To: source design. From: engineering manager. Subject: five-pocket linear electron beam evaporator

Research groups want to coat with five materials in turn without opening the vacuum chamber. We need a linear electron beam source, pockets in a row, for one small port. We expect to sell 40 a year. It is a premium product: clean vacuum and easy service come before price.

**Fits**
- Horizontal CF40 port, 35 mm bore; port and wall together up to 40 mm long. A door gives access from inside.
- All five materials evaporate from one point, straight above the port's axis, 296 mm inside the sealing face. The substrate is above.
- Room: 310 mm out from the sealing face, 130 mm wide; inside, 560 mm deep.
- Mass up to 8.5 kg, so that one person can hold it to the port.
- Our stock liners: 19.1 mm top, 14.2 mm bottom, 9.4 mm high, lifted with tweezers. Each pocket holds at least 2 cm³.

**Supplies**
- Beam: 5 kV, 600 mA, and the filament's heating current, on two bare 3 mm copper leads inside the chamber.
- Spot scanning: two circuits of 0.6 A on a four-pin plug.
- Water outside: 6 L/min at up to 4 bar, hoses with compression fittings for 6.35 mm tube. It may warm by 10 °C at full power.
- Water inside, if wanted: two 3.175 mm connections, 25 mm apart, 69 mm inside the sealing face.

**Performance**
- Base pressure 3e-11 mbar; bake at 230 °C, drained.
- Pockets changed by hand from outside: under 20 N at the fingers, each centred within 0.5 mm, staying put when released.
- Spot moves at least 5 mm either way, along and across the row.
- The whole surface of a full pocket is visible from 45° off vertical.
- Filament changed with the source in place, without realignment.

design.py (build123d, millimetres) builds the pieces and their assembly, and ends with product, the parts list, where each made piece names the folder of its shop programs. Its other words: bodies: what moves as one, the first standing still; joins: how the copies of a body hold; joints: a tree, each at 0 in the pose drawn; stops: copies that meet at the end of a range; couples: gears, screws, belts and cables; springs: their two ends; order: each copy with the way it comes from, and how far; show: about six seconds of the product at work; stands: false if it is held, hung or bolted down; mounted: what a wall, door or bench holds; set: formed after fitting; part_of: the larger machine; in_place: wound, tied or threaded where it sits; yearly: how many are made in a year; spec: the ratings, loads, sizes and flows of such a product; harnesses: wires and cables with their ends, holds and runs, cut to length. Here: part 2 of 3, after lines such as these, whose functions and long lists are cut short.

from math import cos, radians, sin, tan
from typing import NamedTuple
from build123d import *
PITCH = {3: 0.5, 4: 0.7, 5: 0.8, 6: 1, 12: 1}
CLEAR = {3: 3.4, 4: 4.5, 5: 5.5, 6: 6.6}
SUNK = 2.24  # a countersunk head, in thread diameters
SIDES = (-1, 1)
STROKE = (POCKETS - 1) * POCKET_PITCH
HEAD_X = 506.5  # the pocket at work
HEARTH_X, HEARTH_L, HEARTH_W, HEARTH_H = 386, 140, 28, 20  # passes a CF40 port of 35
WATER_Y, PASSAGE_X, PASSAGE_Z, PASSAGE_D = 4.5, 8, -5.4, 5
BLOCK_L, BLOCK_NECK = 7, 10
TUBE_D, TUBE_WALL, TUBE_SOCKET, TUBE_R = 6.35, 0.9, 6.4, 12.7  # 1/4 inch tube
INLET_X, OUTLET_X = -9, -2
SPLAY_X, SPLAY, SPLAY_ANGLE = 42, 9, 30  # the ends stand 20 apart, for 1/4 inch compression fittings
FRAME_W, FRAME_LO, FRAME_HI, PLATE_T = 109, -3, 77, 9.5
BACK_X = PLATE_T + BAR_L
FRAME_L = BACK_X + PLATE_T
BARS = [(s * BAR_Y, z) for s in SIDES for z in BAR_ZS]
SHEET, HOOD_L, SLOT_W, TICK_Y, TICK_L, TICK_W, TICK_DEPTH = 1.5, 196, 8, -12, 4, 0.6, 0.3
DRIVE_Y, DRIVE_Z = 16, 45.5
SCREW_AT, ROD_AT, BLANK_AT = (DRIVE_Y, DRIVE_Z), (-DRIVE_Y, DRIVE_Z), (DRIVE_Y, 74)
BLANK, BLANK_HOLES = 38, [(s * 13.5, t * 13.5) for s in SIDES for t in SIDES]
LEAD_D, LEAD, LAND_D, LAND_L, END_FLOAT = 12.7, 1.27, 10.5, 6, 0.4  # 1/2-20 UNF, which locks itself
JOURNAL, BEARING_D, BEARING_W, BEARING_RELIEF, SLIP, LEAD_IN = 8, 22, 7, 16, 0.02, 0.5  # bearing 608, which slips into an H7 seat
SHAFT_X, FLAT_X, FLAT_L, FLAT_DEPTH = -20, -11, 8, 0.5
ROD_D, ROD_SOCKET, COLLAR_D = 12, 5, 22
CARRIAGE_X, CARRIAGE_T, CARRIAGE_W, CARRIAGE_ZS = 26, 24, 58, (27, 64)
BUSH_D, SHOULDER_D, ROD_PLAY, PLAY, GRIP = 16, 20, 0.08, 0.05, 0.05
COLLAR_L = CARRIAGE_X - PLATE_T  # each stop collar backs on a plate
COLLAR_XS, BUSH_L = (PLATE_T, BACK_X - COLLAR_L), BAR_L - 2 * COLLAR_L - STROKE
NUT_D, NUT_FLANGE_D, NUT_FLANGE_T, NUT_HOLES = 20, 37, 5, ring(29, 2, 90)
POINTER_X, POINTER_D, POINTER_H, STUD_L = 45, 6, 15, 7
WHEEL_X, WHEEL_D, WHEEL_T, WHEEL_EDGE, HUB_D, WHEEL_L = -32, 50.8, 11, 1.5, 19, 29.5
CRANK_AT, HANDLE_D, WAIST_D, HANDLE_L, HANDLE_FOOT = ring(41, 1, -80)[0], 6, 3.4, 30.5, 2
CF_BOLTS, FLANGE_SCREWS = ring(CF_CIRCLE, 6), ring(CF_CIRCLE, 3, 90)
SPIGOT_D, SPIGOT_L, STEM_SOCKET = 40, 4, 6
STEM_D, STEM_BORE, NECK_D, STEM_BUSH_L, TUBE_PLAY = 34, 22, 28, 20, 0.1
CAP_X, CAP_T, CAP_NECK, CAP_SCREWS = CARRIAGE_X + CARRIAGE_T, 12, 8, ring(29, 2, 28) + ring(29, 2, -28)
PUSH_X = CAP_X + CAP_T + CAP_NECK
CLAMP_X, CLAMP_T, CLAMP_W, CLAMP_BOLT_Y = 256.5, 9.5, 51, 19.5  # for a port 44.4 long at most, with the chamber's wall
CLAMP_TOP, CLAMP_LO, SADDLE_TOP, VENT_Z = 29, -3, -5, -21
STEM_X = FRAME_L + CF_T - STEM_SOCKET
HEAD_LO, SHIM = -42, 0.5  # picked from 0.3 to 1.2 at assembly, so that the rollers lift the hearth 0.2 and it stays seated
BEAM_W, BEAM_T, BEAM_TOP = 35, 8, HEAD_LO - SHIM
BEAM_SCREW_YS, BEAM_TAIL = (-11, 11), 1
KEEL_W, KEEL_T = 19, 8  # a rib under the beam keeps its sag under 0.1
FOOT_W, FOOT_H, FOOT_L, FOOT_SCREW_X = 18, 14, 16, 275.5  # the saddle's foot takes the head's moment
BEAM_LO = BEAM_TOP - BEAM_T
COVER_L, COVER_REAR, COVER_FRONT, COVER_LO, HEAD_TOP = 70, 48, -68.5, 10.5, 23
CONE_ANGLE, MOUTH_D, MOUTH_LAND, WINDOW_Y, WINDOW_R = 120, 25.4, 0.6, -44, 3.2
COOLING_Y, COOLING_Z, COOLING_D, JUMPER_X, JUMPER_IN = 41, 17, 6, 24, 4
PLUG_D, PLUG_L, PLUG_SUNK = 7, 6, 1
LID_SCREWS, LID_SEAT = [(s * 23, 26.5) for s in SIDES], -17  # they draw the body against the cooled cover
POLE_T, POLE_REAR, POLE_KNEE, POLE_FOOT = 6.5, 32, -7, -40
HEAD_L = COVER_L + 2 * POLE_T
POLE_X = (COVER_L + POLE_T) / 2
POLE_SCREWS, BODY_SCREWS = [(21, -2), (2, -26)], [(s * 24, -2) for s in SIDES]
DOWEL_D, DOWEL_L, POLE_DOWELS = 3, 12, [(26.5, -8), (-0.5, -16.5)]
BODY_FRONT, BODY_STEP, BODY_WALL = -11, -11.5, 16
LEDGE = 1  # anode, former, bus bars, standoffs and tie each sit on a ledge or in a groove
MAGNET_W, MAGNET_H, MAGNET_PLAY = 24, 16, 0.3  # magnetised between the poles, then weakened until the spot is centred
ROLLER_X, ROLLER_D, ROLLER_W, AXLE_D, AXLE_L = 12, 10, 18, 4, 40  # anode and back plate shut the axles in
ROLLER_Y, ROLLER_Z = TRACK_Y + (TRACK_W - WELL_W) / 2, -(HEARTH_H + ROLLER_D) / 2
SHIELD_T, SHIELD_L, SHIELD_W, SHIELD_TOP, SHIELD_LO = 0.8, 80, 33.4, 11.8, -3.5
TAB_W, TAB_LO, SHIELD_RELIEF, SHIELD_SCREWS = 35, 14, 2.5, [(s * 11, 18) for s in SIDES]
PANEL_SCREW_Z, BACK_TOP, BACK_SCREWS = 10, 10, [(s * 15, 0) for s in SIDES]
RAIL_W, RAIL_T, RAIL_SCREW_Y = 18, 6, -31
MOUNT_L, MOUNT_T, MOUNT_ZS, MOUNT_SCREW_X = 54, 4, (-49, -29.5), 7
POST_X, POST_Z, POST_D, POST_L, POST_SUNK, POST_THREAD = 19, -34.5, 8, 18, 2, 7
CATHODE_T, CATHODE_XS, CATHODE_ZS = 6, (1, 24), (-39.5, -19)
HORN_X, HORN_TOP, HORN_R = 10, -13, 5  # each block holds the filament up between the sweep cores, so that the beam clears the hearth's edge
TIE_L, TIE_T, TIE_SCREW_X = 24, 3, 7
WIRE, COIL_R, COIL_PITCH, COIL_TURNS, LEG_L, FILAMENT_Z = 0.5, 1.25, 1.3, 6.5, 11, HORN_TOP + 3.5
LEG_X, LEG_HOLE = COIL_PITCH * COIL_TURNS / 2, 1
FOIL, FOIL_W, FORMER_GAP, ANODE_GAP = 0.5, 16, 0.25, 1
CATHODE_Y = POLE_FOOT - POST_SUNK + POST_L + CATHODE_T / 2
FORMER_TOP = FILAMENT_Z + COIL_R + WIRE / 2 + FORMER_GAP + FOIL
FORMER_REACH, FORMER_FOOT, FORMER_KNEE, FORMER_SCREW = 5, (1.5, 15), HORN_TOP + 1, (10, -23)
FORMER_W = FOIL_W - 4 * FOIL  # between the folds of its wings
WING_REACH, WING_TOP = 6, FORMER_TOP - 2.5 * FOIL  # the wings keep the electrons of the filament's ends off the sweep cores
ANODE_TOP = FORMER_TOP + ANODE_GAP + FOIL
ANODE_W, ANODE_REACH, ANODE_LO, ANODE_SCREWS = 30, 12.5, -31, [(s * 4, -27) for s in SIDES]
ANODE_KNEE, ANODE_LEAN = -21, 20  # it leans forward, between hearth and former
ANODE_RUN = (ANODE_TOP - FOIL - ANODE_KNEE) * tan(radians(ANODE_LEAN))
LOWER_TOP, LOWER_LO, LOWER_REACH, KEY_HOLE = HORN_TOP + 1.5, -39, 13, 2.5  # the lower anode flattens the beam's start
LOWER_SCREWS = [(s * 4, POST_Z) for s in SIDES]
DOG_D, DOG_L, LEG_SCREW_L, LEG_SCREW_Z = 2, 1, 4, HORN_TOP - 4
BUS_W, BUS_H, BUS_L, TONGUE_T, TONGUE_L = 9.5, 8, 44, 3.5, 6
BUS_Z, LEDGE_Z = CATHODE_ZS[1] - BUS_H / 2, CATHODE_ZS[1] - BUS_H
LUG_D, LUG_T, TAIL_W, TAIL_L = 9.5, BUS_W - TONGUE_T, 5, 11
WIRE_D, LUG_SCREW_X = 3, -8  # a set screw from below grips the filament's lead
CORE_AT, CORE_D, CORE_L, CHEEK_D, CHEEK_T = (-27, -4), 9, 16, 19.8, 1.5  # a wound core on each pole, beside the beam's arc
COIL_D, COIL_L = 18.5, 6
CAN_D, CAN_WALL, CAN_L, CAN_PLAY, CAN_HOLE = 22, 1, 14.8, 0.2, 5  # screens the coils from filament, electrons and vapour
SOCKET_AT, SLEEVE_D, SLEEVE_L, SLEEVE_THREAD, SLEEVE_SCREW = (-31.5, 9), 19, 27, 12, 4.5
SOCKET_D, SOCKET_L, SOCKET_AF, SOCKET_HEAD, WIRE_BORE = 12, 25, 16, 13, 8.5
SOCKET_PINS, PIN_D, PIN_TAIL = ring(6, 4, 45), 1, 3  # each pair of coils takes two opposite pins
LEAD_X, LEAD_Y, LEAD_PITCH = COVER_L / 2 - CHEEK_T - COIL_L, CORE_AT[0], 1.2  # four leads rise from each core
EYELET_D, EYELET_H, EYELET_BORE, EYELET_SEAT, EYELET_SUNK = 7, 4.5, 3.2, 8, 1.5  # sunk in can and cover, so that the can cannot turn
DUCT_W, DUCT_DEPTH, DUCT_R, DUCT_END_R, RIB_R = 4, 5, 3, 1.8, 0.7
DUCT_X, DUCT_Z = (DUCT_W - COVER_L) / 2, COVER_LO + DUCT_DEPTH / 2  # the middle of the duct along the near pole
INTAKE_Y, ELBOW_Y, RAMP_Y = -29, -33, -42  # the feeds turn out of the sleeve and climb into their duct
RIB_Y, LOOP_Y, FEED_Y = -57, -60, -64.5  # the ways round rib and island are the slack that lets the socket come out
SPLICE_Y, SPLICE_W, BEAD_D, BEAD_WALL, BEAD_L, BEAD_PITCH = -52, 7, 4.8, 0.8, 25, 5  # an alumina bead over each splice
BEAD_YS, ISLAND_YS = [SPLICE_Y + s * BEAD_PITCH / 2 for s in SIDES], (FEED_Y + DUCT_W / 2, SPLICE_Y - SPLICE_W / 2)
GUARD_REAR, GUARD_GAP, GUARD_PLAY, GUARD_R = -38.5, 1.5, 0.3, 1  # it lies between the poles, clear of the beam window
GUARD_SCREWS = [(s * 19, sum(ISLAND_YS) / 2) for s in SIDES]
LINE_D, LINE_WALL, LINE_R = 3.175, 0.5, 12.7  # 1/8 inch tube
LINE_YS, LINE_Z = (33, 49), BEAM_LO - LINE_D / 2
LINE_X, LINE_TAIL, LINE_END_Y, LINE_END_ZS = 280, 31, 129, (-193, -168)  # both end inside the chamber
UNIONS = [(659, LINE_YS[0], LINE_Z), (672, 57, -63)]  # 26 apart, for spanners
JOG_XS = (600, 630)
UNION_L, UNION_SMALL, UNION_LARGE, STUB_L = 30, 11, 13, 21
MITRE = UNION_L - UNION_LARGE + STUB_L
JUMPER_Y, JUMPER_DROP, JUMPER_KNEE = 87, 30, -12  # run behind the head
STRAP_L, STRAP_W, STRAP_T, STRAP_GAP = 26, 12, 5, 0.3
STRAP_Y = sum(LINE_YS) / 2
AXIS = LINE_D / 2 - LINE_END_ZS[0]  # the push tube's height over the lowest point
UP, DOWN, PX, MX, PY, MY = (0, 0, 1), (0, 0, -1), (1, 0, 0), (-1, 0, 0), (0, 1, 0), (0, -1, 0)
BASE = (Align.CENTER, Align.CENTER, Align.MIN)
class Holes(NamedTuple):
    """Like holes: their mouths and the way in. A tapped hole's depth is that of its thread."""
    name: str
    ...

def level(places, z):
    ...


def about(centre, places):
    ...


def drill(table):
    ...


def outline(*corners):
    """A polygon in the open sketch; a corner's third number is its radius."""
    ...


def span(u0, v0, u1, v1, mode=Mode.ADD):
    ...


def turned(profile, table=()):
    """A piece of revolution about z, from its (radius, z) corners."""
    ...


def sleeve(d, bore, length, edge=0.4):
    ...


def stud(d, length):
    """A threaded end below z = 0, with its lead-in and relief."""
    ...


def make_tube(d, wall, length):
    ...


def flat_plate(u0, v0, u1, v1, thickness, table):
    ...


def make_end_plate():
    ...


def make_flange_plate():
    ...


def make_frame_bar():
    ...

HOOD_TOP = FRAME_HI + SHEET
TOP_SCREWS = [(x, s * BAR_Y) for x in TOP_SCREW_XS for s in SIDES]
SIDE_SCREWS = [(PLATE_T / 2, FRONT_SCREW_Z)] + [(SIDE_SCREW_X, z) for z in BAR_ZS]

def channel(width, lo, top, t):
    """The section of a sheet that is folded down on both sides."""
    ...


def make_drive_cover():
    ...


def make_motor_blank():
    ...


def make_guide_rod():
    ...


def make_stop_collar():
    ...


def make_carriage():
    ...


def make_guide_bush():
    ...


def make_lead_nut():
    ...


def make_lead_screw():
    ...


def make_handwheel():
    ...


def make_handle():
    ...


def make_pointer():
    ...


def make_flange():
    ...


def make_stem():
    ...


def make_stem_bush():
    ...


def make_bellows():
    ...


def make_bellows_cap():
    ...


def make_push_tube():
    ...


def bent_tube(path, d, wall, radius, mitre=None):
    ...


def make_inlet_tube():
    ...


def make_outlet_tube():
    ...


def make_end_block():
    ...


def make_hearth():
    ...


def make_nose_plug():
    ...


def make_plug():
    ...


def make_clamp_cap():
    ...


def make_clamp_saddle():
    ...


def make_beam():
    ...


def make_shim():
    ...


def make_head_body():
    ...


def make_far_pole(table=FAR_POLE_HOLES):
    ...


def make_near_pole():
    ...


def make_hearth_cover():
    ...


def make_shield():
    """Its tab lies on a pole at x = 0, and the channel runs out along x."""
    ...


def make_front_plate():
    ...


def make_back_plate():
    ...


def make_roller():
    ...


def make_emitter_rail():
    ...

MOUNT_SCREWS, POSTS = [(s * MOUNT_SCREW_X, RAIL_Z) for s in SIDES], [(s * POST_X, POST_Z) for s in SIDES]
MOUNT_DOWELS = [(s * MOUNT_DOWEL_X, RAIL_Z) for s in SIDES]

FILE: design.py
MOUNT_HOLES = [Holes("screws", level(MOUNT_SCREWS + POSTS, 0), UP, CLEAR[3], MOUNT_T),
               Holes("standoffs' seats", level(POSTS, 0), UP, POST_D + PLAY, POST_SUNK, "blind bored"),
               Holes("dowels", level(MOUNT_DOWELS, 0), UP, DOWEL_D + PLAY, MOUNT_T, "through reamed"),
               Holes("lower anode's screws", level(LOWER_SCREWS, 0), UP, 3, MOUNT_T, "through tapped")]


def make_emitter_plate():
    return flat_plate(-MOUNT_L / 2, MOUNT_ZS[0], MOUNT_L / 2, MOUNT_ZS[1], MOUNT_T, MOUNT_HOLES)


LEG_SEAT = CATHODE_T / 2 - COIL_R + (LEG_HOLE - WIRE) / 2  # the set screw presses the leg on a flat floor, level with this hole's far wall
CATHODE_HOLES = [
    Holes("standoff and bus bar screws", level([(POST_X, POST_Z), (POST_X, BUS_Z)], CATHODE_T), DOWN, CLEAR[3], CATHODE_T),
    Holes("tie and former screws", level([(TIE_SCREW_X, POST_Z), FORMER_SCREW], CATHODE_T), DOWN, 3, CATHODE_T, "through tapped"),
    Holes("set screw", [(LEG_X, LEG_SCREW_Z, CATHODE_T)], DOWN, 3, CATHODE_T - LEG_SEAT + LEG_HOLE / 2 - 1.5 * PITCH[3], "blind flat tapped"),
    Holes("filament leg, which stands on the floor", [(LEG_X, HORN_TOP, LEG_SEAT)], MY, LEG_HOLE, HORN_TOP - FILAMENT_Z + LEG_L, "blind")]


def make_cathode_block():
    """Both faces have a ledge for bus bar or former, and a groove for standoff and tie."""
    (x0, x1), (z0, z1) = CATHODE_XS, CATHODE_ZS
    with BuildPart() as part:
        with BuildSketch():
            outline((x0, z0), (x1, z0), (x1, z1), (HORN_X, z1, HORN_R), (HORN_X, HORN_TOP), (x0, HORN_TOP))
        extrude(amount=CATHODE_T)
        with BuildSketch(Plane.XY.offset(-LEDGE)):
            span(x0, z0, x1, POST_Z - (POST_D + PLAY) / 2)
            span(x0, POST_Z + (POST_D + PLAY) / 2, x1, LEDGE_Z)
        extrude(amount=CATHODE_T + 2 * LEDGE)
        drill(CATHODE_HOLES)
    return part.part


TIE_HOLES = [Holes("screws", [(s * TIE_SCREW_X, 0, TIE_T) for s in SIDES], DOWN, CLEAR[3], TIE_T)]


def make_tie():
    return flat_plate(-TIE_L / 2, -POST_D / 2, TIE_L / 2, POST_D / 2, TIE_T, TIE_HOLES)


def make_filament():
    with BuildPart() as part:
        with BuildSketch(Plane.YZ):
            Circle(COIL_R + WIRE / 2)
            Circle(COIL_R - WIRE / 2, mode=Mode.SUBTRACT)
        extrude(amount=LEG_X + WIRE / 2, both=True)
        with Locations(*[(s * LEG_X, s * COIL_R, -LEG_L) for s in SIDES]):
            Cylinder(WIRE / 2, LEG_L, align=BASE)
    return part.part


def hood(lo, top, reach):
    """The section of a foil that stands on y = 0 and is folded forward at the top."""
    outline((0, lo), (FOIL, lo), (FOIL, top, 2 * FOIL), (-reach, top), (-reach, top - FOIL), (0, top - FOIL, FOIL))


def make_beam_former():
    with BuildPart() as part:
        with BuildSketch(Plane.YZ):
            hood(FORMER_KNEE, FORMER_TOP, FORMER_REACH)
        extrude(amount=FORMER_W / 2, both=True)
        with BuildSketch(Plane.XY.offset(FORMER_KNEE)):  # wings
            channel(FOIL_W, -WING_REACH, FOIL, FOIL)
        extrude(amount=WING_TOP - FORMER_KNEE)
        with BuildSketch(Plane.XZ):  # its foot stands on the ledge of one block only
            span(FORMER_FOOT[0], LEDGE_Z, FORMER_FOOT[1], CATHODE_ZS[1])
            span(FORMER_FOOT[0], LEDGE_Z, FORMER_W / 2, FORMER_KNEE)
            with Locations(FORMER_SCREW):
                Circle(CLEAR[3] / 2, mode=Mode.SUBTRACT)
        extrude(amount=-FOIL)
    return part.part


def make_anode():
    knee, brow = [FOIL * tan(radians(a / 2)) for a in (ANODE_LEAN, 90 - ANODE_LEAN)]  # from each fold's inner corner to its outer one
    with BuildPart() as part:
        with BuildSketch(Plane.YZ):
            outline((0, ANODE_LO), (FOIL, ANODE_LO), (FOIL, ANODE_KNEE + knee, 2 * FOIL), (brow - ANODE_RUN, ANODE_TOP, 2 * FOIL),
                    (-ANODE_REACH, ANODE_TOP), (-ANODE_REACH, ANODE_TOP - FOIL), (-ANODE_RUN, ANODE_TOP - FOIL, FOIL), (0, ANODE_KNEE, FOIL))
        extrude(amount=ANODE_W / 2, both=True)
        drill([Holes("screws", [(x, 0, z) for x, z in ANODE_SCREWS], PY, CLEAR[3], FOIL)])
    return part.part


LOWER_HOLES = [(LOWER_SCREWS, CLEAR[3]), ([(-LEG_X, LEG_SCREW_Z)], KEY_HOLE)]  # its screws, and the key for a filament screw


def make_lower_anode():
    with BuildPart() as part:
        with BuildSketch(Plane.YZ):
            hood(LOWER_LO, LOWER_TOP, LOWER_REACH)
        extrude(amount=FOIL_W / 2, both=True)
        drill([Holes("holes", [(x, 0, z) for x, z in places], PY, d, FOIL) for places, d in LOWER_HOLES])
    return part.part


BUS_HOLES = [Holes("lug bolt", [(0, 0, BUS_W)], DOWN, CLEAR[3], BUS_W),
             Holes("block screw", [(BUS_L, 0, BUS_W / 2)], MX, 3, 7, "blind tapped")]


def make_bus_bar():
    with BuildPart() as part:
        with BuildSketch():
            span(0, -BUS_H / 2, BUS_L, BUS_H / 2)
            Circle(BUS_H / 2)
        extrude(amount=BUS_W)
        Box(2 * TONGUE_L, BUS_H, LUG_T, align=BASE, mode=Mode.SUBTRACT)
        drill(BUS_HOLES)
    return part.part


LUG_HOLES = [Holes("bolt", [(0, 0, LUG_T)], DOWN, CLEAR[3], LUG_T),
             Holes("set screw", [(LUG_SCREW_X, -LUG_D / 2, LUG_T / 2)], PY, 3, LUG_D / 2 - 1, "blind flat tapped"),
             Holes("barrel for the lead", [(-TAIL_L, 0, LUG_T / 2)], PX, WIRE_D + 2 * PLAY, 6, "blind")]


def make_lead_lug():
    with BuildPart() as part:
        with BuildSketch() as plan:
            Circle(LUG_D / 2)
            span(-TAIL_L, -LUG_D / 2, 0, TAIL_W / 2)
            fillet(plan.vertices().sort_by_distance((-LUG_D / 2, TAIL_W / 2, 0))[0], 2.5)
        extrude(amount=LUG_T)
        drill(LUG_HOLES)
    return part.part


# ---- Sweep

CHEEKS = (CHEEK_T, CHEEK_T + 2 * COIL_L)
CORE_OUT = [(CHEEK_D / 2, CAN_L + CAN_PLAY), (CAN_D / 2, CAN_L + CAN_PLAY), (CAN_D / 2, CORE_L)]  # the lip shuts the can in
CORE = [(0, 0), (CHEEK_D / 2, 0), (CHEEK_D / 2, CHEEKS[0]), *[(CORE_D / 2, z) for z in CHEEKS], (CHEEK_D / 2, CHEEKS[1]), *CORE_OUT, (0, CORE_L)]
CORE_SCREW = Holes("screw", [(0, 0, 0)], UP, 4, 11, "blind tapped")
CAN_HOLES = [Holes("leads and vent", [(0, CAN_D / 2, CHEEK_T + COIL_L)], MY, CAN_HOLE, 2 * CAN_WALL)]


def make_sweep_core():
    return turned(CORE, [CORE_SCREW])


def make_sweep_coil():
    return make_tube(COIL_D, (COIL_D - CORE_D) / 2, COIL_L)


def make_sweep_can():
    with BuildPart() as part:
        add(make_tube(CAN_D, CAN_WALL, CAN_L))
        drill(CAN_HOLES)
    return part.part


SLEEVE_OUT = [*stud(SLEEVE_THREAD, POLE_T - 0.5), (SLEEVE_D / 2, 0), (SLEEVE_D / 2, SLEEVE_L - 0.4), (SLEEVE_D / 2 - 0.4, SLEEVE_L)]
SLEEVE_IN = [((SOCKET_D + PLAY) / 2, SLEEVE_L), ((SOCKET_D + PLAY) / 2, SLEEVE_L - SOCKET_L), (WIRE_BORE / 2, SLEEVE_L - SOCKET_L),
             (WIRE_BORE / 2, 0.5 + LEAD_IN - POLE_T), (WIRE_BORE / 2 + LEAD_IN, 0.5 - POLE_T)]  # the leads are drawn over this chamfer
SLEEVE_HOLES = [Holes("set screw", [(u * SLEEVE_D / 2, v * SLEEVE_D / 2, SLEEVE_SCREW)], (-u, -v, 0), 3, 5, "through tapped") for u, v in ((1, 0), (0, 1))]


def make_socket_sleeve():
    return turned(SLEEVE_OUT + SLEEVE_IN, SLEEVE_HOLES)


EYELET_L, SHANK_D = EYELET_SUNK + EYELET_H, CAN_HOLE - CAN_PLAY
EYELET = [*sleeve(SHANK_D, EYELET_BORE, EYELET_L, 0.3)[:3], (SHANK_D / 2, EYELET_SUNK),
          (EYELET_D / 2, EYELET_SUNK), *sleeve(EYELET_D, EYELET_BORE, EYELET_L)[3:]]
EYELET_MOUTH = [(EYELET_BORE / 2 + LEAD_IN, EYELET_L), (EYELET_BORE / 2, EYELET_L - LEAD_IN)]  # the leads bend over it


def make_lead_eyelet():
    return turned(EYELET[:-1] + EYELET_MOUTH)


def make_lead_guard():
    w, n = COVER_L / 2 - GUARD_PLAY, MOUTH_D / 2 + GUARD_GAP
    half = [(w, COVER_FRONT + GUARD_PLAY, GUARD_R), (w, GUARD_REAR, GUARD_R), (n, GUARD_REAR, GUARD_R), (n, WINDOW_Y - GUARD_GAP, WINDOW_R)]
    with BuildPart() as part:
        with BuildSketch():
            outline(*half, *[(-x, y, r) for x, y, r in half[::-1]])
        extrude(amount=SHIELD_T)
        drill([Holes("screws", level(GUARD_SCREWS, 0), UP, CLEAR[3], SHIELD_T)])
    return part.part


# ---- Cover water

LINE_ENDS = [(LINE_X, LINE_END_Y, z) for z in LINE_END_ZS]
MITRES = [(x + MITRE, y, z) for x, y, z in UNIONS]


def line_path(i):
    """From its open end, up to the beam and along it into its union."""
    (x, y, z), knee = UNIONS[i], LINE_X + LINE_TAIL
    jog = [(JOG_XS[0], LINE_YS[i], LINE_Z), (JOG_XS[1], y, z)] if i else []
    return [LINE_ENDS[i], (knee, *LINE_ENDS[i][1:]), (knee, LINE_YS[i], LINE_Z), *jog, (x + UNION_SMALL, y, z)]


def jumper_path(side, corner, *first):
    """From a mitre, round behind the head and up into the cover; the mitre is the origin."""
    x, z = HEAD_X + side * JUMPER_X, (corner, *first)[-1][2]
    points = [corner, *first, (corner[0], JUMPER_Y, z), (x, JUMPER_Y, z), (x, COOLING_Y, JUMPER_KNEE), (x, COOLING_Y, COVER_LO + JUMPER_IN)]
    path = [Vector(p) - Vector(corner) for p in points]
    return [-path[1].normalized() * TUBE_D] + path[1:]


LOWER_PATH = jumper_path(-1, MITRES[0], (*MITRES[0][:2], LINE_Z - JUMPER_DROP))
UPPER_PATH = jumper_path(1, MITRES[1])


def make_water_line():
    return bent_tube(line_path(0), LINE_D, LINE_WALL, LINE_R)


def make_return_line():
    return bent_tube(line_path(1), LINE_D, LINE_WALL, LINE_R)


def make_lower_jumper():
    return bent_tube(LOWER_PATH, TUBE_D, TUBE_WALL, TUBE_R, (-1, 0, 1))


def make_upper_jumper():
    return bent_tube(UPPER_PATH, TUBE_D, TUBE_WALL, TUBE_R, (-1, -1, 0))


def make_mitre_stub():
    with BuildPart() as part:
        add(make_tube(TUBE_D, TUBE_WALL, STUB_L + TUBE_D))
        split(bisect_by=Plane(origin=(0, 0, STUB_L), z_dir=(1, 0, 1)), keep=Keep.BOTTOM)
    return part.part


STRAP_HOLES = [Holes("screw", [(0, 0, STRAP_T)], DOWN, CLEAR[4], STRAP_T)]
GROOVE_W, GROOVE_DEPTH = 3.3, LINE_D - STRAP_GAP


def make_line_strap():
    with BuildPart() as part:
        Box(STRAP_W, STRAP_L, STRAP_T, align=BASE)
        with Locations(*[(0, y - STRAP_Y, STRAP_T) for y in LINE_YS]):
            Box(STRAP_W, GROOVE_W, 2 * GROOVE_DEPTH, mode=Mode.SUBTRACT)
        drill(STRAP_HOLES)
    return part.part


# ---- Bought parts

HEADS = {"ISO4762": {3: (5.5, 3), 4: (7, 4), 5: (8.5, 5)}, "ISO7380": {3: (5.7, 1.65), 4: (7.6, 2.2)}, "ISO7045": {3: (5.6, 2.4), 4: (8, 3.1)}}


def hexagon(af, z, height):
    """A chamfered hexagon with flats toward x."""
    with BuildPart() as part:
        with BuildSketch(Plane.XY.offset(z)):
            RegularPolygon(af / 2, 6, major_radius=False, rotation=30)
        extrude(amount=height)
        add(turned([(r, z + h) for r, h in sleeve(af * 1.16, 0, height, af * 0.075)]), mode=Mode.INTERSECT)
    return part.part


def make_screw(name):
    kind, size = name.split()
    d, length = map(int, size[1:].split("x"))
    top = 0
    with BuildPart() as part:
        with Locations((0, 0, -length)):
            Cylinder(d / 2, length, align=BASE)
        chamfer(part.edges().sort_by(Axis.Z)[0], 0.12 * d)
        if kind == "ISO4017":
            add(hexagon(10, 0, 4))
            return part.part
        if kind == "ISO10642":
            Cone(d / 2, SUNK * d / 2, (SUNK - 1) * d / 2, align=(Align.CENTER, Align.CENTER, Align.MAX))
        if kind in HEADS:
            head, top = HEADS[kind][d]
            Cylinder(head / 2, top, align=BASE)
            fillet(part.edges().sort_by(Axis.Z)[-1], top * {"ISO4762": 0.1, "ISO7380": 0.85, "ISO7045": 0.55}[kind])
        with BuildSketch(Plane.XY.offset(top)):
            if kind == "ISO7045":
                Rectangle(d, d / 4)
                Rectangle(d / 4, d)
            else:
                RegularPolygon(d * {"ISO4762": 0.4, "ISO4026": 0.25}.get(kind, 0.31), 6, major_radius=False)
        extrude(amount=-0.4 * d, mode=Mode.SUBTRACT)
    return part.part


def make_filament_screw():
    with BuildPart() as part:
        add(make_screw("ISO4026 M3x4"))
        with Locations((0, 0, -LEG_SCREW_L)):  # dog point
            add(make_tube(4, 2 - DOG_D / 2, DOG_L), mode=Mode.SUBTRACT)
    return part.part


def make_lug_nut():
    with BuildPart() as part:
        add(hexagon(5.5, 0, 2.4))
        Hole(1.5)
    return part.part


def make_standoff():
    return turned(sleeve(POST_D, 0, POST_L, 0.2), [Holes("screw", [(0, 0, z)], way, 3, POST_THREAD, "blind tapped") for z, way in ((0, UP), (POST_L, DOWN))])


def make_magnet():
    with BuildPart() as part:
        Box(MAGNET_W, MAGNET_H, COVER_L - MAGNET_PLAY, align=BASE)
        chamfer(part.edges(), 0.4)
    return part.part


def make_sweep_socket():
    with BuildPart() as part:
        add(hexagon(SOCKET_AF, 0, SOCKET_HEAD))
        Cylinder(SOCKET_D / 2, SOCKET_L, align=(Align.CENTER, Align.CENTER, Align.MAX))
        with Locations(*level(SOCKET_PINS, -SOCKET_L - PIN_TAIL)):
            Cylinder(PIN_D / 2, PIN_TAIL, align=BASE)
        with Locations((0, 0, SOCKET_HEAD)):
            Hole(5.5, 0.5)
            with Locations(*SOCKET_PINS):
                Hole(0.9, 8)
    return part.part


def make_union():
    with BuildPart() as part:
        Cylinder(4, UNION_L, align=BASE)
        for af, z, height in ((11.1, 0, 10), (12.7, 12.5, 4), (14.3, 17.5, 12.5)):  # small nut, body, large nut
            add(hexagon(af, z, height))
        drill([Holes("line", [(0, 0, 0)], UP, LINE_D, UNION_SMALL), Holes("stub", [(0, 0, UNION_L)], DOWN, TUBE_D, UNION_LARGE),
               Holes("bore", [(0, 0, 0)], UP, 2.3, UNION_L)])
    return part.part


# ---- Places

def point(x, y=0, z=0):
    return [x, y, z + AXIS]


def at(x, y=0, z=0):
    return Pos(*point(x, y, z))


def along(x, y=0, z=0):
    """A piece's own z runs into the chamber."""
    return at(x, y, z) * Plane.YZ.location


def against(x, y=0, z=0):
    return along(x, y, z) * Rot(0, 180, 0)


def facing(x, y, z):
    """A piece's own z runs to the front, the emitter's side; x counts from the pocket at work."""
    return at(HEAD_X + x, y, z) * Plane.XZ.location


def behind(x, y, z):
    return facing(x, y, z) * Rot(0, 180, 0)


def under(x, y, z):
    return at(x, y, z) * Rot(180, 0, 0)


# M3 in copper or ceramic is tightened to 0.4 N m at most.
PLAIN_SCREWS = {
    "Frame bolt": "ISO4017 M6x20", "Rod screw": "ISO10642 M4x12", "Cover screw": "ISO7380 M4x8", "Flange screw": "ISO4762 M4x16",
    "Cap screw": "ISO4762 M4x30", "Nut screw": "ISO4762 M4x12", "Set screw": "ISO4026 M4x6"}
OPEN_SCREWS = {  # in vacuum, in holes that are open at both ends
    "Clamp bolt": "ISO4017 M6x45", "Foot screw": "ISO10642 M6x25", "Strap screw": "ISO4762 M4x12", "Anode screw": "ISO7380 M3x4",
    "Tie screw": "ISO4762 M3x8", "Former screw": "ISO7380 M3x6", "Lug bolt": "ISO4762 M3x12", "Lug screw": "ISO4026 M3x4", "Sleeve screw": "ISO4026 M3x4"}
VENTED_SCREWS = {  # in vacuum, in blind holes; their vents aren't drawn
    "Saddle screw": "ISO10642 M4x20", "Body screw": "ISO4762 M5x25", "Pole screw": "ISO4762 M4x16", "Lid screw": "ISO4762 M4x35",
    "Core screw": "ISO4762 M4x16", "Shield screw": "ISO7045 M3x12", "Plate screw": "ISO7380 M3x6", "Rail screw": "ISO4762 M3x12",
    "Emitter screw": "ISO4762 M3x10", "Standoff screw": "ISO4762 M3x8", "Cathode screw": "ISO4762 M3x12", "Bus screw": "ISO4762 M3x12"}
SCREWS = PLAIN_SCREWS | OPEN_SCREWS | VENTED_SCREWS
HOT_SCREWS = ("Cathode screw", "Bus screw", "Tie screw", "Former screw", "Lug bolt", "Lug nut", "Lug screw")  # molybdenum, like what they clamp, to stay tight when hot
FRONT_Y, REAR_Y = CATHODE_Y - CATHODE_T / 2, CATHODE_Y + CATHODE_T / 2  # the cathode blocks' faces
NEAR_X, FAR_X = HEAD_X - HEAD_L / 2, HEAD_X + HEAD_L / 2  # the poles' outer faces

if __name__ == "__main__":
    screw = {name: make_screw(size) for name, size in SCREWS.items()}
    bar, collar, shield, roller = make_frame_bar(), make_stop_collar(), make_shield(), make_roller()
    standoff, cathode, bus, lug, nut = make_standoff(), make_cathode_block(), make_bus_bar(), make_lead_lug(), make_lug_nut()
    core, coil, can, union, stub = make_sweep_core(), make_sweep_coil(), make_sweep_can(), make_union(), make_mitre_stub()
    eyelet, bead = make_lead_eyelet(), make_tube(BEAD_D, BEAD_WALL, BEAD_L)
    inner, outer = make_tube(12.5, 2.25, BEARING_W), make_tube(BEARING_D, 4.45, BEARING_W)
    axle, dowel = turned(sleeve(AXLE_D, 0, AXLE_L)), turned(sleeve(DOWEL_D, 0, DOWEL_L, 0.3))
    halves = [at(HEAD_X, CATHODE_Y) * Rot(0, 0, a) * Pos(0, CATHODE_T / 2, 0) * Plane.XZ.location for a in (0, 180)]
    eyes = [along(HEAD_X + s * POST_X - BUS_W / 2, FRONT_Y - BUS_L, BUS_Z) for s in SIDES]
    cores = [along(NEAR_X + POLE_T, *CORE_AT), against(FAR_X - POLE_T, *CORE_AT)]
    hood_y, sleeve_at = FRAME_W / 2 + SHEET, against(NEAR_X, *SOCKET_AT)
    assembly = Compound(children=[
        along(FRAME_L) * make_flange(),  # Flange-1
        along(STEM_X) * make_stem(),  # Stem-1
        along(CLAMP_X + CLAMP_T - STEM_BUSH_L) * make_stem_bush(),  # Stem bush-1
        along(CAP_X + CAP_T) * make_bellows(),  # Bellows-1
        along(CAP_X) * make_bellows_cap(),  # Bellows cap-1
        along(PUSH_X) * make_push_tube(),  # Push tube-1
        against(HEARTH_X, WATER_Y) * make_inlet_tube(),  # Inlet tube-1
        against(HEARTH_X, -WATER_Y) * make_outlet_tube(),  # Outlet tube-1
        along(HEARTH_X - BLOCK_L) * make_end_block(),  # End block-1
        at(HEARTH_X) * make_hearth(),  # Hearth-1
        against(HEARTH_X + HEARTH_L, 0, PASSAGE_Z) * make_nose_plug(),  # Nose plug-1
        along(HEAD_X - COVER_L / 2 + PLUG_SUNK, COOLING_Y, COOLING_Z) * make_plug(),  # Plug-1
        along(0) * make_end_plate(),  # End plate-1
        along(BACK_X) * make_flange_plate(),  # Flange plate-1
        *[against(BACK_X, *p) * screw["Flange screw"] for p in FLANGE_SCREWS],  # Flange screw
        *[along(PLATE_T, *p) * bar for p in BARS],  # Frame bar
        *[end * screw["Frame bolt"] for end in [along(FRAME_L, *p) for p in BARS] + [against(0, *p) for p in BARS]],  # Frame bolt
        along(PLATE_T - ROD_SOCKET, *ROD_AT) * make_guide_rod(),  # Guide rod-1
        against(0, *ROD_AT) * screw["Rod screw"],  # Rod screw-1
        *[along(x, *ROD_AT) * collar for x in COLLAR_XS],  # Stop collar
        *[at(x + COLLAR_L / 2, -DRIVE_Y, DRIVE_Z + ROD_D / 2 + 6) * screw["Set screw"] for x in COLLAR_XS],  # Set screw
        along(CARRIAGE_X) * make_carriage(),  # Carriage-1
        along(CARRIAGE_X, *ROD_AT) * make_guide_bush(),  # Guide bush-1
        against(CAP_X + NUT_FLANGE_T, *SCREW_AT) * make_lead_nut(),  # Lead nut-1
        *[along(CAP_X + NUT_FLANGE_T, *p) * screw["Nut screw"] for p in about(SCREW_AT, NUT_HOLES)],  # Nut screw
        *[against(CARRIAGE_X, *p) * screw["Cap screw"] for p in CAP_SCREWS],  # Cap screw
        at(POINTER_X, 0, CARRIAGE_ZS[1]) * make_pointer(),  # Pointer-1
        along(0, *SCREW_AT) * make_lead_screw(),  # Lead screw-1
        *[along(x, *SCREW_AT) * inner for x in (PLATE_T - BEARING_W, BACK_X)],  # Bearing inner ring
        *[along(x, *SCREW_AT) * outer for x in (PLATE_T - BEARING_W, BACK_X)],  # Bearing outer ring
        along(WHEEL_X, *SCREW_AT) * make_handwheel(),  # Handwheel-1
        under(FLAT_X, DRIVE_Y, DRIVE_Z - JOURNAL / 2 + FLAT_DEPTH - 6) * screw["Set screw"],  # Set screw-3
        against(WHEEL_X, *about(SCREW_AT, [CRANK_AT])[0]) * make_handle(),  # Handle-1
        against(0, *BLANK_AT) * make_motor_blank(),  # Motor blank-1
        *[against(-SHEET, *p) * screw["Cover screw"] for p in about(BLANK_AT, BLANK_HOLES)],  # Cover screw
        at(0) * make_drive_cover(),  # Drive cover-1
        *[at(x, y, HOOD_TOP) * screw["Cover screw"] for x, y in TOP_SCREWS],  # Cover screw
        *[at(x, s * hood_y, z) * Rot(-s * 90, 0, 0) * screw["Cover screw"] for s in SIDES for x, z in SIDE_SCREWS],  # Cover screw
        along(CLAMP_X) * make_clamp_saddle(),  # Clamp saddle-1
        along(CLAMP_X) * make_clamp_cap(),  # Clamp cap-1
        *[at(CLAMP_X + CLAMP_T / 2, s * CLAMP_BOLT_Y, CLAMP_TOP) * screw["Clamp bolt"] for s in SIDES],  # Clamp bolt
        at(HEAD_X, 0, BEAM_LO) * make_beam(),  # Beam-1

        *[under(CLAMP_X + CLAMP_T / 2, y, BEAM_LO) * screw["Saddle screw"] for y in BEAM_SCREW_YS],  # Saddle screw
        under(FOOT_SCREW_X, 0, BEAM_LO - KEEL_T) * screw["Foot screw"],  # Foot screw-1
        at(HEAD_X, 0, BEAM_TOP) * make_shim(),  # Shim-1
        at(HEAD_X) * make_head_body(),  # Head body-1
        *[under(HEAD_X + x, y, BEAM_LO - KEEL_T) * screw["Body screw"] for x, y in BODY_SCREWS],  # Body screw
        *[behind(s * ROLLER_X, ROLLER_Y - ROLLER_W / 2, ROLLER_Z) * roller for s in SIDES],  # Roller
        *[behind(s * ROLLER_X, BODY_FRONT, ROLLER_Z) * axle for s in SIDES],  # Axle
        along(HEAD_X - COVER_L / 2, POLE_REAR - MAGNET_W / 2, HEAD_LO + MAGNET_H / 2) * make_magnet(),  # Magnet-1
        along(NEAR_X) * make_near_pole(),  # Near pole-1
        along(FAR_X - POLE_T) * make_far_pole(),  # Far pole-1
        *[end * screw["Pole screw"] for end in [against(NEAR_X, *p) for p in POLE_SCREWS] + [along(FAR_X, *p) for p in POLE_SCREWS]],  # Pole screw
        *[end * dowel for end in [along(NEAR_X, *p) for p in POLE_DOWELS] + [against(FAR_X, *p) for p in POLE_DOWELS]],  # Dowel
        at(HEAD_X) * make_hearth_cover(),  # Hearth cover-1
        *[under(HEAD_X + x, y, LID_SEAT) * screw["Lid screw"] for x, y in LID_SCREWS],  # Lid screw
        *[at(x) * Rot(0, 0, a) * shield for x, a in ((NEAR_X, 180), (FAR_X, 0))],  # Shield
        *[against(NEAR_X - SHIELD_T, *p) * screw["Shield screw"] for p in SHIELD_SCREWS],  # Shield screw
        *[along(FAR_X + SHIELD_T, *p) * screw["Shield screw"] for p in SHIELD_SCREWS],  # Shield screw
        facing(0, COVER_FRONT, 0) * make_front_plate(),  # Front plate-1
        *[facing(s * POLE_X, COVER_FRONT - SHEET, PANEL_SCREW_Z) * screw["Plate screw"] for s in SIDES],  # Plate screw
        behind(0, POLE_REAR, 0) * make_back_plate(),  # Back plate-1
        *[behind(x, POLE_REAR + SHEET, z) * screw["Plate screw"] for x, z in BACK_SCREWS],  # Plate screw
        at(HEAD_X, BODY_FRONT - FOIL) * make_anode(),  # Anode-1
        *[facing(x, BODY_FRONT - FOIL, z) * screw["Plate screw"] for x, z in ANODE_SCREWS],  # Plate screw
        at(HEAD_X, 0, HEAD_LO - RAIL_T) * make_emitter_rail(),  # Emitter rail-1
        *[under(HEAD_X + s * POLE_X, RAIL_SCREW_Y, HEAD_LO - RAIL_T) * screw["Rail screw"] for s in SIDES],  # Rail screw
        *[behind(x, POLE_FOOT - MOUNT_T, z) * dowel for x, z in MOUNT_DOWELS],  # Dowel
        facing(0, POLE_FOOT, 0) * make_emitter_plate(),  # Emitter plate-1
        *[facing(x, POLE_FOOT - MOUNT_T, z) * screw["Emitter screw"] for x, z in MOUNT_SCREWS],  # Emitter screw
        at(HEAD_X, POLE_FOOT + FOIL) * Rot(0, 0, 180) * make_lower_anode(),  # Lower anode-1
        *[behind(x, POLE_FOOT + FOIL, z) * screw["Anode screw"] for x, z in LOWER_SCREWS],  # Anode screw
        *[behind(x, POLE_FOOT - POST_SUNK, z) * standoff for x, z in POSTS],  # Standoff
        *[facing(x, POLE_FOOT - MOUNT_T, z) * screw["Standoff screw"] for x, z in POSTS],  # Standoff screw
        *[half * cathode for half in halves],  # Cathode block
        *[behind(x, REAR_Y, z) * screw["Cathode screw"] for x, z in POSTS],  # Cathode screw
        facing(0, FRONT_Y, POST_Z) * make_tie(),  # Tie-1
        *[facing(s * TIE_SCREW_X, FRONT_Y - TIE_T, POST_Z) * screw["Tie screw"] for s in SIDES],  # Tie screw
        at(HEAD_X, CATHODE_Y, FILAMENT_Z) * make_filament(),  # Filament-1
        *[half * Pos(LEG_X, LEG_SCREW_Z, CATHODE_T / 2 - COIL_R + WIRE / 2 + LEG_SCREW_L) * make_filament_screw() for half in halves],  # Filament screw
        at(HEAD_X, REAR_Y) * make_beam_former(),  # Beam former-1
        behind(FORMER_SCREW[0], REAR_Y + FOIL, FORMER_SCREW[1]) * screw["Former screw"],  # Former screw-1
        *[eye * bus for eye in eyes],  # Bus bar
        *[behind(s * POST_X, REAR_Y, BUS_Z) * screw["Bus screw"] for s in SIDES],  # Bus screw
        *[eye * lug for eye in eyes],  # Lead lug
        *[eye * Rot(0, 180, 0) * screw["Lug bolt"] for eye in eyes],  # Lug bolt
        *[eye * Pos(0, 0, BUS_W) * nut for eye in eyes],  # Lug nut
        *[eye * Pos(LUG_SCREW_X, -WIRE_D / 2 - 4, LUG_T / 2) * Rot(90, 0, 0) * screw["Lug screw"] for eye in eyes],  # Lug screw
        *[place * core for place in cores],  # Sweep core
        *[place * Pos(0, 0, CHEEK_T + i * COIL_L) * coil for place in cores for i in range(2)],  # Sweep coil
        *[place * can for place in cores],  # Sweep can
        *[place * Pos(0, 0, -POLE_T) * Rot(0, 180, 0) * screw["Core screw"] for place in cores],  # Core screw
        *[at(HEAD_X + s * LEAD_X, LEAD_Y, CORE_AT[1] + CAN_D / 2 - EYELET_SUNK) * eyelet for s in SIDES],  # Lead eyelet
        *[along(HEAD_X - BEAD_L / 2, y, COVER_LO + BEAD_D / 2) * bead for y in BEAD_YS],  # Splice bead
        at(HEAD_X, 0, COVER_LO - SHIELD_T) * make_lead_guard(),  # Lead guard-1
        *[under(HEAD_X + x, y, COVER_LO - SHIELD_T) * screw["Plate screw"] for x, y in GUARD_SCREWS],  # Plate screw
        sleeve_at * make_socket_sleeve(),  # Socket sleeve-1
        sleeve_at * Pos(0, 0, SLEEVE_L) * make_sweep_socket(),  # Sweep socket-1
        *[sleeve_at * Rot(0, 0, a) * Pos(SOCKET_D / 2 + 4, 0, SLEEVE_SCREW) * Rot(0, 90, 0) * screw["Sleeve screw"] for a in (0, 90)],  # Sleeve screw
        at(0) * make_water_line(),  # Water line-1
        at(0) * make_return_line(),  # Return line-1
        *[along(*place) * union for place in UNIONS],  # Union
        *[along(x - STUB_L, y, z) * Rot(0, 0, a) * stub for (x, y, z), a in zip(MITRES, (-90, 0))],  # Mitre stub
        at(*MITRES[0]) * make_lower_jumper(),  # Lower jumper-1
        at(*MITRES[1]) * make_upper_jumper(),  # Upper jumper-1
        at(HEAD_X, STRAP_Y, BEAM_LO - STRAP_GAP - STRAP_T) * make_line_strap(),  # Line strap-1
        under(HEAD_X, STRAP_Y, BEAM_LO - STRAP_GAP - STRAP_T) * screw["Strap screw"],  # Strap screw-1
    ])


def made(material, finish, *names):
    return {name: {"folder": name.lower().replace(" ", "_"), "material": material, "finish": finish} for name in names}


def copies(name, first=1, last=2):
    return [f"{name}-{i}" for i in range(first, last + 1)]


def put(names, way=None, travel=60):
    """A step of assembly: one copy's name or a list of them, and where they come from."""
    return {"put": [names] if isinstance(names, str) else names, **({"from": list(way), "travel": travel} if way else {})}


# ---- Wiring. Each wire is a winding's own end in a coloured polyimide sleeve; no solder, tape or glue goes into the vacuum.
# The filament's two 3 mm leads (5 kV, about 20 A) and the sweep's plug come with the chamber's feedthroughs

SWEEP_WIRE, SWEEP_AMPS = "0.09 mm2 polyimide", 0.6
CORES = ("near", "far")
SWEEPS = ("long", "lat")  # the coils next to the poles, which aid each other, and the inner two, which oppose
# All four are wound alike: pins 1 to 3 each take the start of a winding, pin 4 the finish.
FEEDS = [("LONG+", "near", "long", "red", 78), ("LAT+", "near", "lat", "yellow", 79),  # pins 1 to 4: net, core, sweep, colour, length
         ("LONG-", "far", "long", "black", 145), ("LAT-", "far", "lat", "white", 143)]
LINKS = [("LONG LINK", "orange", 61), ("LAT LINK", "brown", 55)]  # from either core to the splice: net, colour, length
FEED_Z = DUCT_Z + LEAD_PITCH  # the feeds lie deeper in the ducts than the links


def in_head(x, y, z):
    return point(HEAD_X + x, y, z)


def ducted(length, corners, end):
    return {"via": ["coil", length, *[in_head(*c) for c in corners], end], "in": "Hearth cover-1", "dressed": True}


def coil_leads(pin, net, core, axis, colour, length):
    """The feed goes round the rib (near) or the island (far) to its pin, and is spot-welded to it before the socket goes in.
    The link meets the other core's in a bare copper butt crimp."""
    i, k, half = CORES.index(core), SWEEPS.index(axis), LEAD_PITCH / 2
    side, (link_net, link_colour, link_length) = SIDES[i], LINKS[k]
    x, aside = side * (LEAD_X - SIDES[k] * half), side * SIDES[k] * half
    turn, z = ((LOOP_Y, FEED_Z), (FEED_Y, DUCT_Z))[i]
    feed = [(x, LEAD_Y + half, FEED_Z), (x, turn + aside, FEED_Z), (DUCT_X + aside, turn + aside, z), (DUCT_X + aside, RAMP_Y, z),
            (DUCT_X + aside, ELBOW_Y + aside, z - DUCT_DEPTH / 2)]
    link = [(x, LEAD_Y - half, DUCT_Z), (x, BEAD_YS[k], DUCT_Z)]
    return {"name": f"Sweep {core} {axis}", "after": "Socket sleeve-1",
            "ends": {"coil": {"on": f"Sweep coil-{2 * i + k + 1}", "by": "lead", "at": in_head(x, LEAD_Y, CORE_AT[1] + COIL_D / 2),
                              "out": UP, "row": MY, "pitch": LEAD_PITCH},
                     "socket": {"on": "Sweep socket-1", "by": "weld", "out": PX,
                                "at": point(NEAR_X - SLEEVE_L + SOCKET_L + PIN_TAIL, *about(SOCKET_AT, SOCKET_PINS)[pin - 1])},
                     "splice": {"on": f"Splice bead-{k + 1}", "by": "splice", "at": in_head(0, BEAD_YS[k], DUCT_Z), "along": (side, 0, 0),
                                "mates": f"Sweep {CORES[1 - i]} {axis}.splice"}},
            "runs": [ducted(length, feed, "socket"), ducted(link_length, link, "splice")],
            "wires": [[net, "coil.1", f"socket.{pin}", f"{SWEEP_WIRE} {colour}", SWEEP_AMPS],
                      [link_net, "coil.2", "splice.1", f"{SWEEP_WIRE} {link_colour}", SWEEP_AMPS]]}


BRIGHT, DULL = "stainless steel", "#63676c steel"
ALU, STAINLESS = "aluminium 6061-T6", "stainless steel 304L"
TURNS = 360 * STROKE / LEAD
WATER_ENDS = [(INLET_X, WATER_Y, -SPLAY), (OUTLET_X, -WATER_Y, SPLAY)]
HEARTH_TUBES, COVER_LINES = ["Inlet tube-1", "Outlet tube-1"], ["Water line-1", "Return line-1"]
COOLED = ["Hearth-1", "Nose plug-1", "Hearth cover-1", "Plug-1", "Lower jumper-1", "Upper jumper-1", *copies("Mitre stub"), *copies("Union"), *COVER_LINES]
BEARING = {"bought": "ball bearing 608, heat-stabilised, with PFPE grease for 250 C", "material": "bearing steel 100Cr6", "finish": "steel"}

product = {
    "name": "Five-pocket linear electron beam evaporator, 3 kW",
    "yearly": 40,
    "pieces": {
        **made(ALU, "#c00808 aluminium", "End plate"),
        **made(ALU, "#63676c aluminium", "Flange plate", "Frame bar"),
        **made("aluminium 5052-H32", "#55585c aluminium", "Drive cover"),
        **made(ALU, "aluminium", "Carriage", "Handwheel"),
        **made("hardened shaft steel", "steel", "Guide rod"),
        **made("stainless steel 303", BRIGHT, "Lead screw", "Stop collar", "Pointer"),
        **made("stainless steel 17-4PH", BRIGHT, "Handle"),
        **made("bronze CuSn12", "bronze", "Guide bush", "Lead nut"),
        **made("bronze CuAl10", "bronze", "Stem bush", "Roller"),
        **made("stainless steel 316L", BRIGHT, "Bellows"),
        **made(STAINLESS, BRIGHT, "Motor blank", "Flange", "Stem", "Bellows cap", "Sweep can",
               "Lower jumper", "Upper jumper", "Mitre stub", "Line strap", "Shim"),
        **{name: {**piece, "set": True} for name, piece in made(STAINLESS, BRIGHT, "Inlet tube", "Outlet tube").items()},
        **made(STAINLESS, DULL, "Push tube", "End block", "Clamp cap", "Clamp saddle", "Beam", "Shield", "Front plate", "Back plate",
               "Emitter rail", "Emitter plate", "Socket sleeve", "Water line", "Return line"),
        **made("stainless steel 430", DULL, "Near pole", "Far pole", "Sweep core"),
        **made("copper OFHC", "copper", "Hearth", "Hearth cover", "Head body", "Plug", "Nose plug"),
        **made("molybdenum", DULL, "Cathode block", "Bus bar", "Beam former"),
        **made("molybdenum", "steel", "Lead lug"),
        **made("tantalum", DULL, "Anode", "Lower anode"),
        **made("tungsten", "steel", "Filament"),
        **made("ceramic Al2O3", "white ceramic", "Tie"),
        **made("copper winding", "copper", "Sweep coil"),
        **made("ceramic machinable", "white ceramic", "Lead eyelet"),
        **made(STAINLESS, BRIGHT, "Lead guard"),
        **{name: {"bought": size + kind, "material": "molybdenum" if name in HOT_SCREWS else "stainless steel 304", "finish": BRIGHT}
           for sizes, kind in ((PLAIN_SCREWS, ""), (OPEN_SCREWS, " dry-lubricated"), (VENTED_SCREWS, " vented and dry-lubricated"),
                               ({"Lug nut": "ISO4032 M3", "Axle": f"ISO2338 {AXLE_D}x{AXLE_L}", "Dowel": f"ISO2338 {DOWEL_D}x{DOWEL_L}"}, ""))
           for name, size in sizes.items()},
        "Standoff": {"bought": f"ground alumina standoff {POST_D} x {POST_L}, M3 at both ends", "material": "ceramic Al2O3", "finish": "white ceramic", "grams": 3,
                     "threads": [{"male": False, "d": 3, "pitch": PITCH[3], "from": [0, 0, z], "to": [0, 0, abs(z - POST_THREAD)]} for z in (0, POST_L)]},
        "Filament screw": {"bought": "dog point set screw M3 x 4, to ISO 4028", "material": "molybdenum", "finish": DULL, "grams": 0.2,
                           "threads": [{"male": True, "d": 3, "pitch": PITCH[3], "from": [0, 0, 0], "to": [0, 0, DOG_L - LEG_SCREW_L]}]},
        "Bearing inner ring": {**BEARING, "grams": 3}, "Bearing outer ring": {**BEARING, "grams": 9},
        "Magnet": {"bought": "alnico 5 bar magnet 24 x 16, ground to 69.7", "material": "alnico", "finish": "steel", "grams": 195},
        "Sweep socket": {"bought": "four-pin ceramic vacuum socket, 5 A, with nickel weld tails", "material": "stainless steel 304", "finish": "#c8c8cc steel", "grams": 28},
        "Splice bead": {"bought": f"alumina insulating tube {BEAD_D} x {BEAD_WALL}, {BEAD_L} long", "material": "ceramic Al2O3", "finish": "white ceramic", "grams": 1},
        "Union": {"bought": "reducing compression union 1/8 to 1/4 inch", "material": "stainless steel 316", "finish": "#8c88a0 steel", "grams": 24}},
    "bodies": {
        "frame": ["Flange-1"],
        "hearth": ["Hearth-1", "Nose plug-1", "End block-1", "Inlet tube-1", "Outlet tube-1", "Push tube-1", "Bellows cap-1", "Carriage-1",
                   "Guide bush-1", "Lead nut-1", "Pointer-1", *copies("Nut screw"), *copies("Cap screw", 1, 4)],
        "wheel": ["Lead screw-1", "Handwheel-1", "Handle-1", "Set screw-3", *copies("Bearing inner ring")],
        "near roller": ["Roller-1"], "far roller": ["Roller-2"]},
    "joins": [
        *[["Hearth-1", other, "braze"] for other in ("End block-1", "Nose plug-1", *HEARTH_TUBES)],
        *[["Hearth cover-1", other, "braze"] for other in ("Plug-1", "Lower jumper-1", "Upper jumper-1")],
        ["Stem-1", "Flange-1", "weld"],
        ["Bellows cap-1", "Push tube-1", "weld"],  # a butt weld from the vacuum side, before the bellows goes on
        ["End block-1", "Push tube-1", "weld"],  # likewise, in a jig that holds the hearth level; cut here to renew hearth or bush
        ["Bellows-1", "Flange-1", "weld"],  # laser-welded to this rim, and likewise to the moving cap's
        ["Mitre stub-1", "Lower jumper-1", "weld"], ["Mitre stub-2", "Upper jumper-1", "weld"],
        ["Stem bush-1", "Stem-1", "press"], ["Guide bush-1", "Carriage-1", "press"],
        *[[pin, "Head body-1", "press"] for pin in copies("Axle") + copies("Dowel", 1, 4)],  # m6 in H7, a light drive fit
        *[[pin, "Emitter rail-1", "press"] for pin in copies("Dowel", 5, 6)],
        *[[inner, "Lead screw-1", "press"] for inner in copies("Bearing inner ring")],
        ["Magnet-1", "Near pole-1", "magnet"],
        ["Handle-1", "Handwheel-1", "glue"],  # screwed in with threadlocker
        ["Clamp saddle-1", "Stem-1", "clamp"], ["Clamp cap-1", "Stem-1", "clamp"],
        *[[union, tube, "crimp"] for union, tube in zip(copies("Union") * 2, COVER_LINES + copies("Mitre stub"))],  # the nuts swage ferrules on the tubes
        *[[coil, f"Sweep core-{i // 2 + 1}", "linked"] for i, coil in enumerate(copies("Sweep coil", 1, 4))]],  # wound dry on its spool
    "joints": [
        {"name": "crank", "type": "hinge", "on": "frame", "moves": "wheel", "at": point(0, *SCREW_AT), "axis": [-1, 0, 0], "range": [0, TURNS]},
        {"name": "index", "type": "slide", "on": "frame", "moves": "hearth", "at": point(POINTER_X, *ROD_AT), "axis": [1, 0, 0], "range": [0, STROKE]},
        *[{"name": f"{name} roll", "type": "hinge", "on": "frame", "moves": f"{name} roller", "at": point(HEAD_X + s * ROLLER_X, 0, ROLLER_Z), "axis": [0, 1, 0]}
          for name, s in zip(("near", "far"), SIDES)]],
    "stops": [{"joint": "index", "at": end, "between": pair} for end, pair in ((0, ["Carriage-1", "Stop collar-1"]), (STROKE, ["Guide bush-1", "Stop collar-2"]))],
    "couples": [{"follows": "index", "drive": "crank", "ratio": LEAD / 360, "between": ["Lead nut-1", "Lead screw-1"]},
                *[{"follows": f"{name} roll", "drive": "index", "friction": True, "between": [roller, "Hearth-1"]}
                  for name, roller in zip(("near", "far"), copies("Roller"))]],
    # The bellows is a seal first: air presses it shut with more force than its own springiness
    "springs": [{"copy": "Bellows-1", "from": ["hearth", point(CAP_X + CAP_T)], "to": ["frame", point(FRAME_L - SPIGOT_L)]}],
    "harnesses": [coil_leads(pin, *feed) for pin, feed in enumerate(FEEDS, 1)],
    "order": [
        {"group": "hearth", "steps": [put("Hearth-1"), put("Nose plug-1", PX), put("End block-1", MX), put(HEARTH_TUBES, MX)]},
        {"group": "port", "steps": [put("Flange-1"), put("Stem-1", PX), put("Stem bush-1", PX)]},
        {"group": "seal", "steps": [put("Bellows cap-1"), put("Push tube-1", PX), put("Bellows-1", PX, 320), put("@port", PX, 200)]},
        put("@seal"), put("@hearth", PX, 400),
        put("Flange plate-1", MX, 230), put(copies("Flange screw", 1, 3), MX, 20),
        {"group": "slide", "steps": [
            put("Carriage-1"), put("Guide bush-1", PX), put("Lead nut-1", PX), put(copies("Nut screw"), PX), put("Pointer-1", UP),
            put("Lead screw-1", PX, 100), put(["Bearing inner ring-1", "Bearing outer ring-1"], MX), put(["Bearing inner ring-2", "Bearing outer ring-2"], PX),
            put("Guide rod-1", PX, 100), put("Stop collar-1", MX), put("Stop collar-2", PX), put(copies("Set screw"), UP)]},
        put("@slide", MX, 100), put(copies("Cap screw", 1, 4), MX),
        put(copies("Frame bar", 1, 4), MX), put(copies("Frame bolt", 1, 4), PX, 25),
        put("End plate-1", MX), put([*copies("Frame bolt", 5, 8), "Rod screw-1"], MX), put("Motor blank-1", MX), put(copies("Cover screw", 1, 4), MX),
        put("Handwheel-1", MX), put("Set screw-3", DOWN, 10), put("Handle-1", MX),
        put("Drive cover-1", UP, 120), put(copies("Cover screw", 5, 8), UP), put(copies("Cover screw", 9, 11), MY), put(copies("Cover screw", 12, 14), PY),
        put("Clamp saddle-1", DOWN), put("Clamp cap-1", UP), put(copies("Clamp bolt"), UP),
        {"group": "cover", "steps": [put("Hearth cover-1"), put("Plug-1", MX), put("Upper jumper-1", DOWN, 8), put("Lower jumper-1", DOWN, 8),
                                     put(copies("Mitre stub"), MX, 20)]},
        *[{"group": f"{name} sweep", "steps": [put(f"Sweep core-{i}"), *[{"put": [coil], "in_place": "wound"} for coil in copies("Sweep coil", 2 * i - 1, 2 * i)],
                                               put(f"Sweep can-{i}", way), put(f"Lead eyelet-{i}", UP)]} for i, name, way in ((1, "near", MX), (2, "far", PX))],
        {"group": "rail", "steps": [put("Emitter rail-1"), put(copies("Dowel", 5, 6), MY)]},
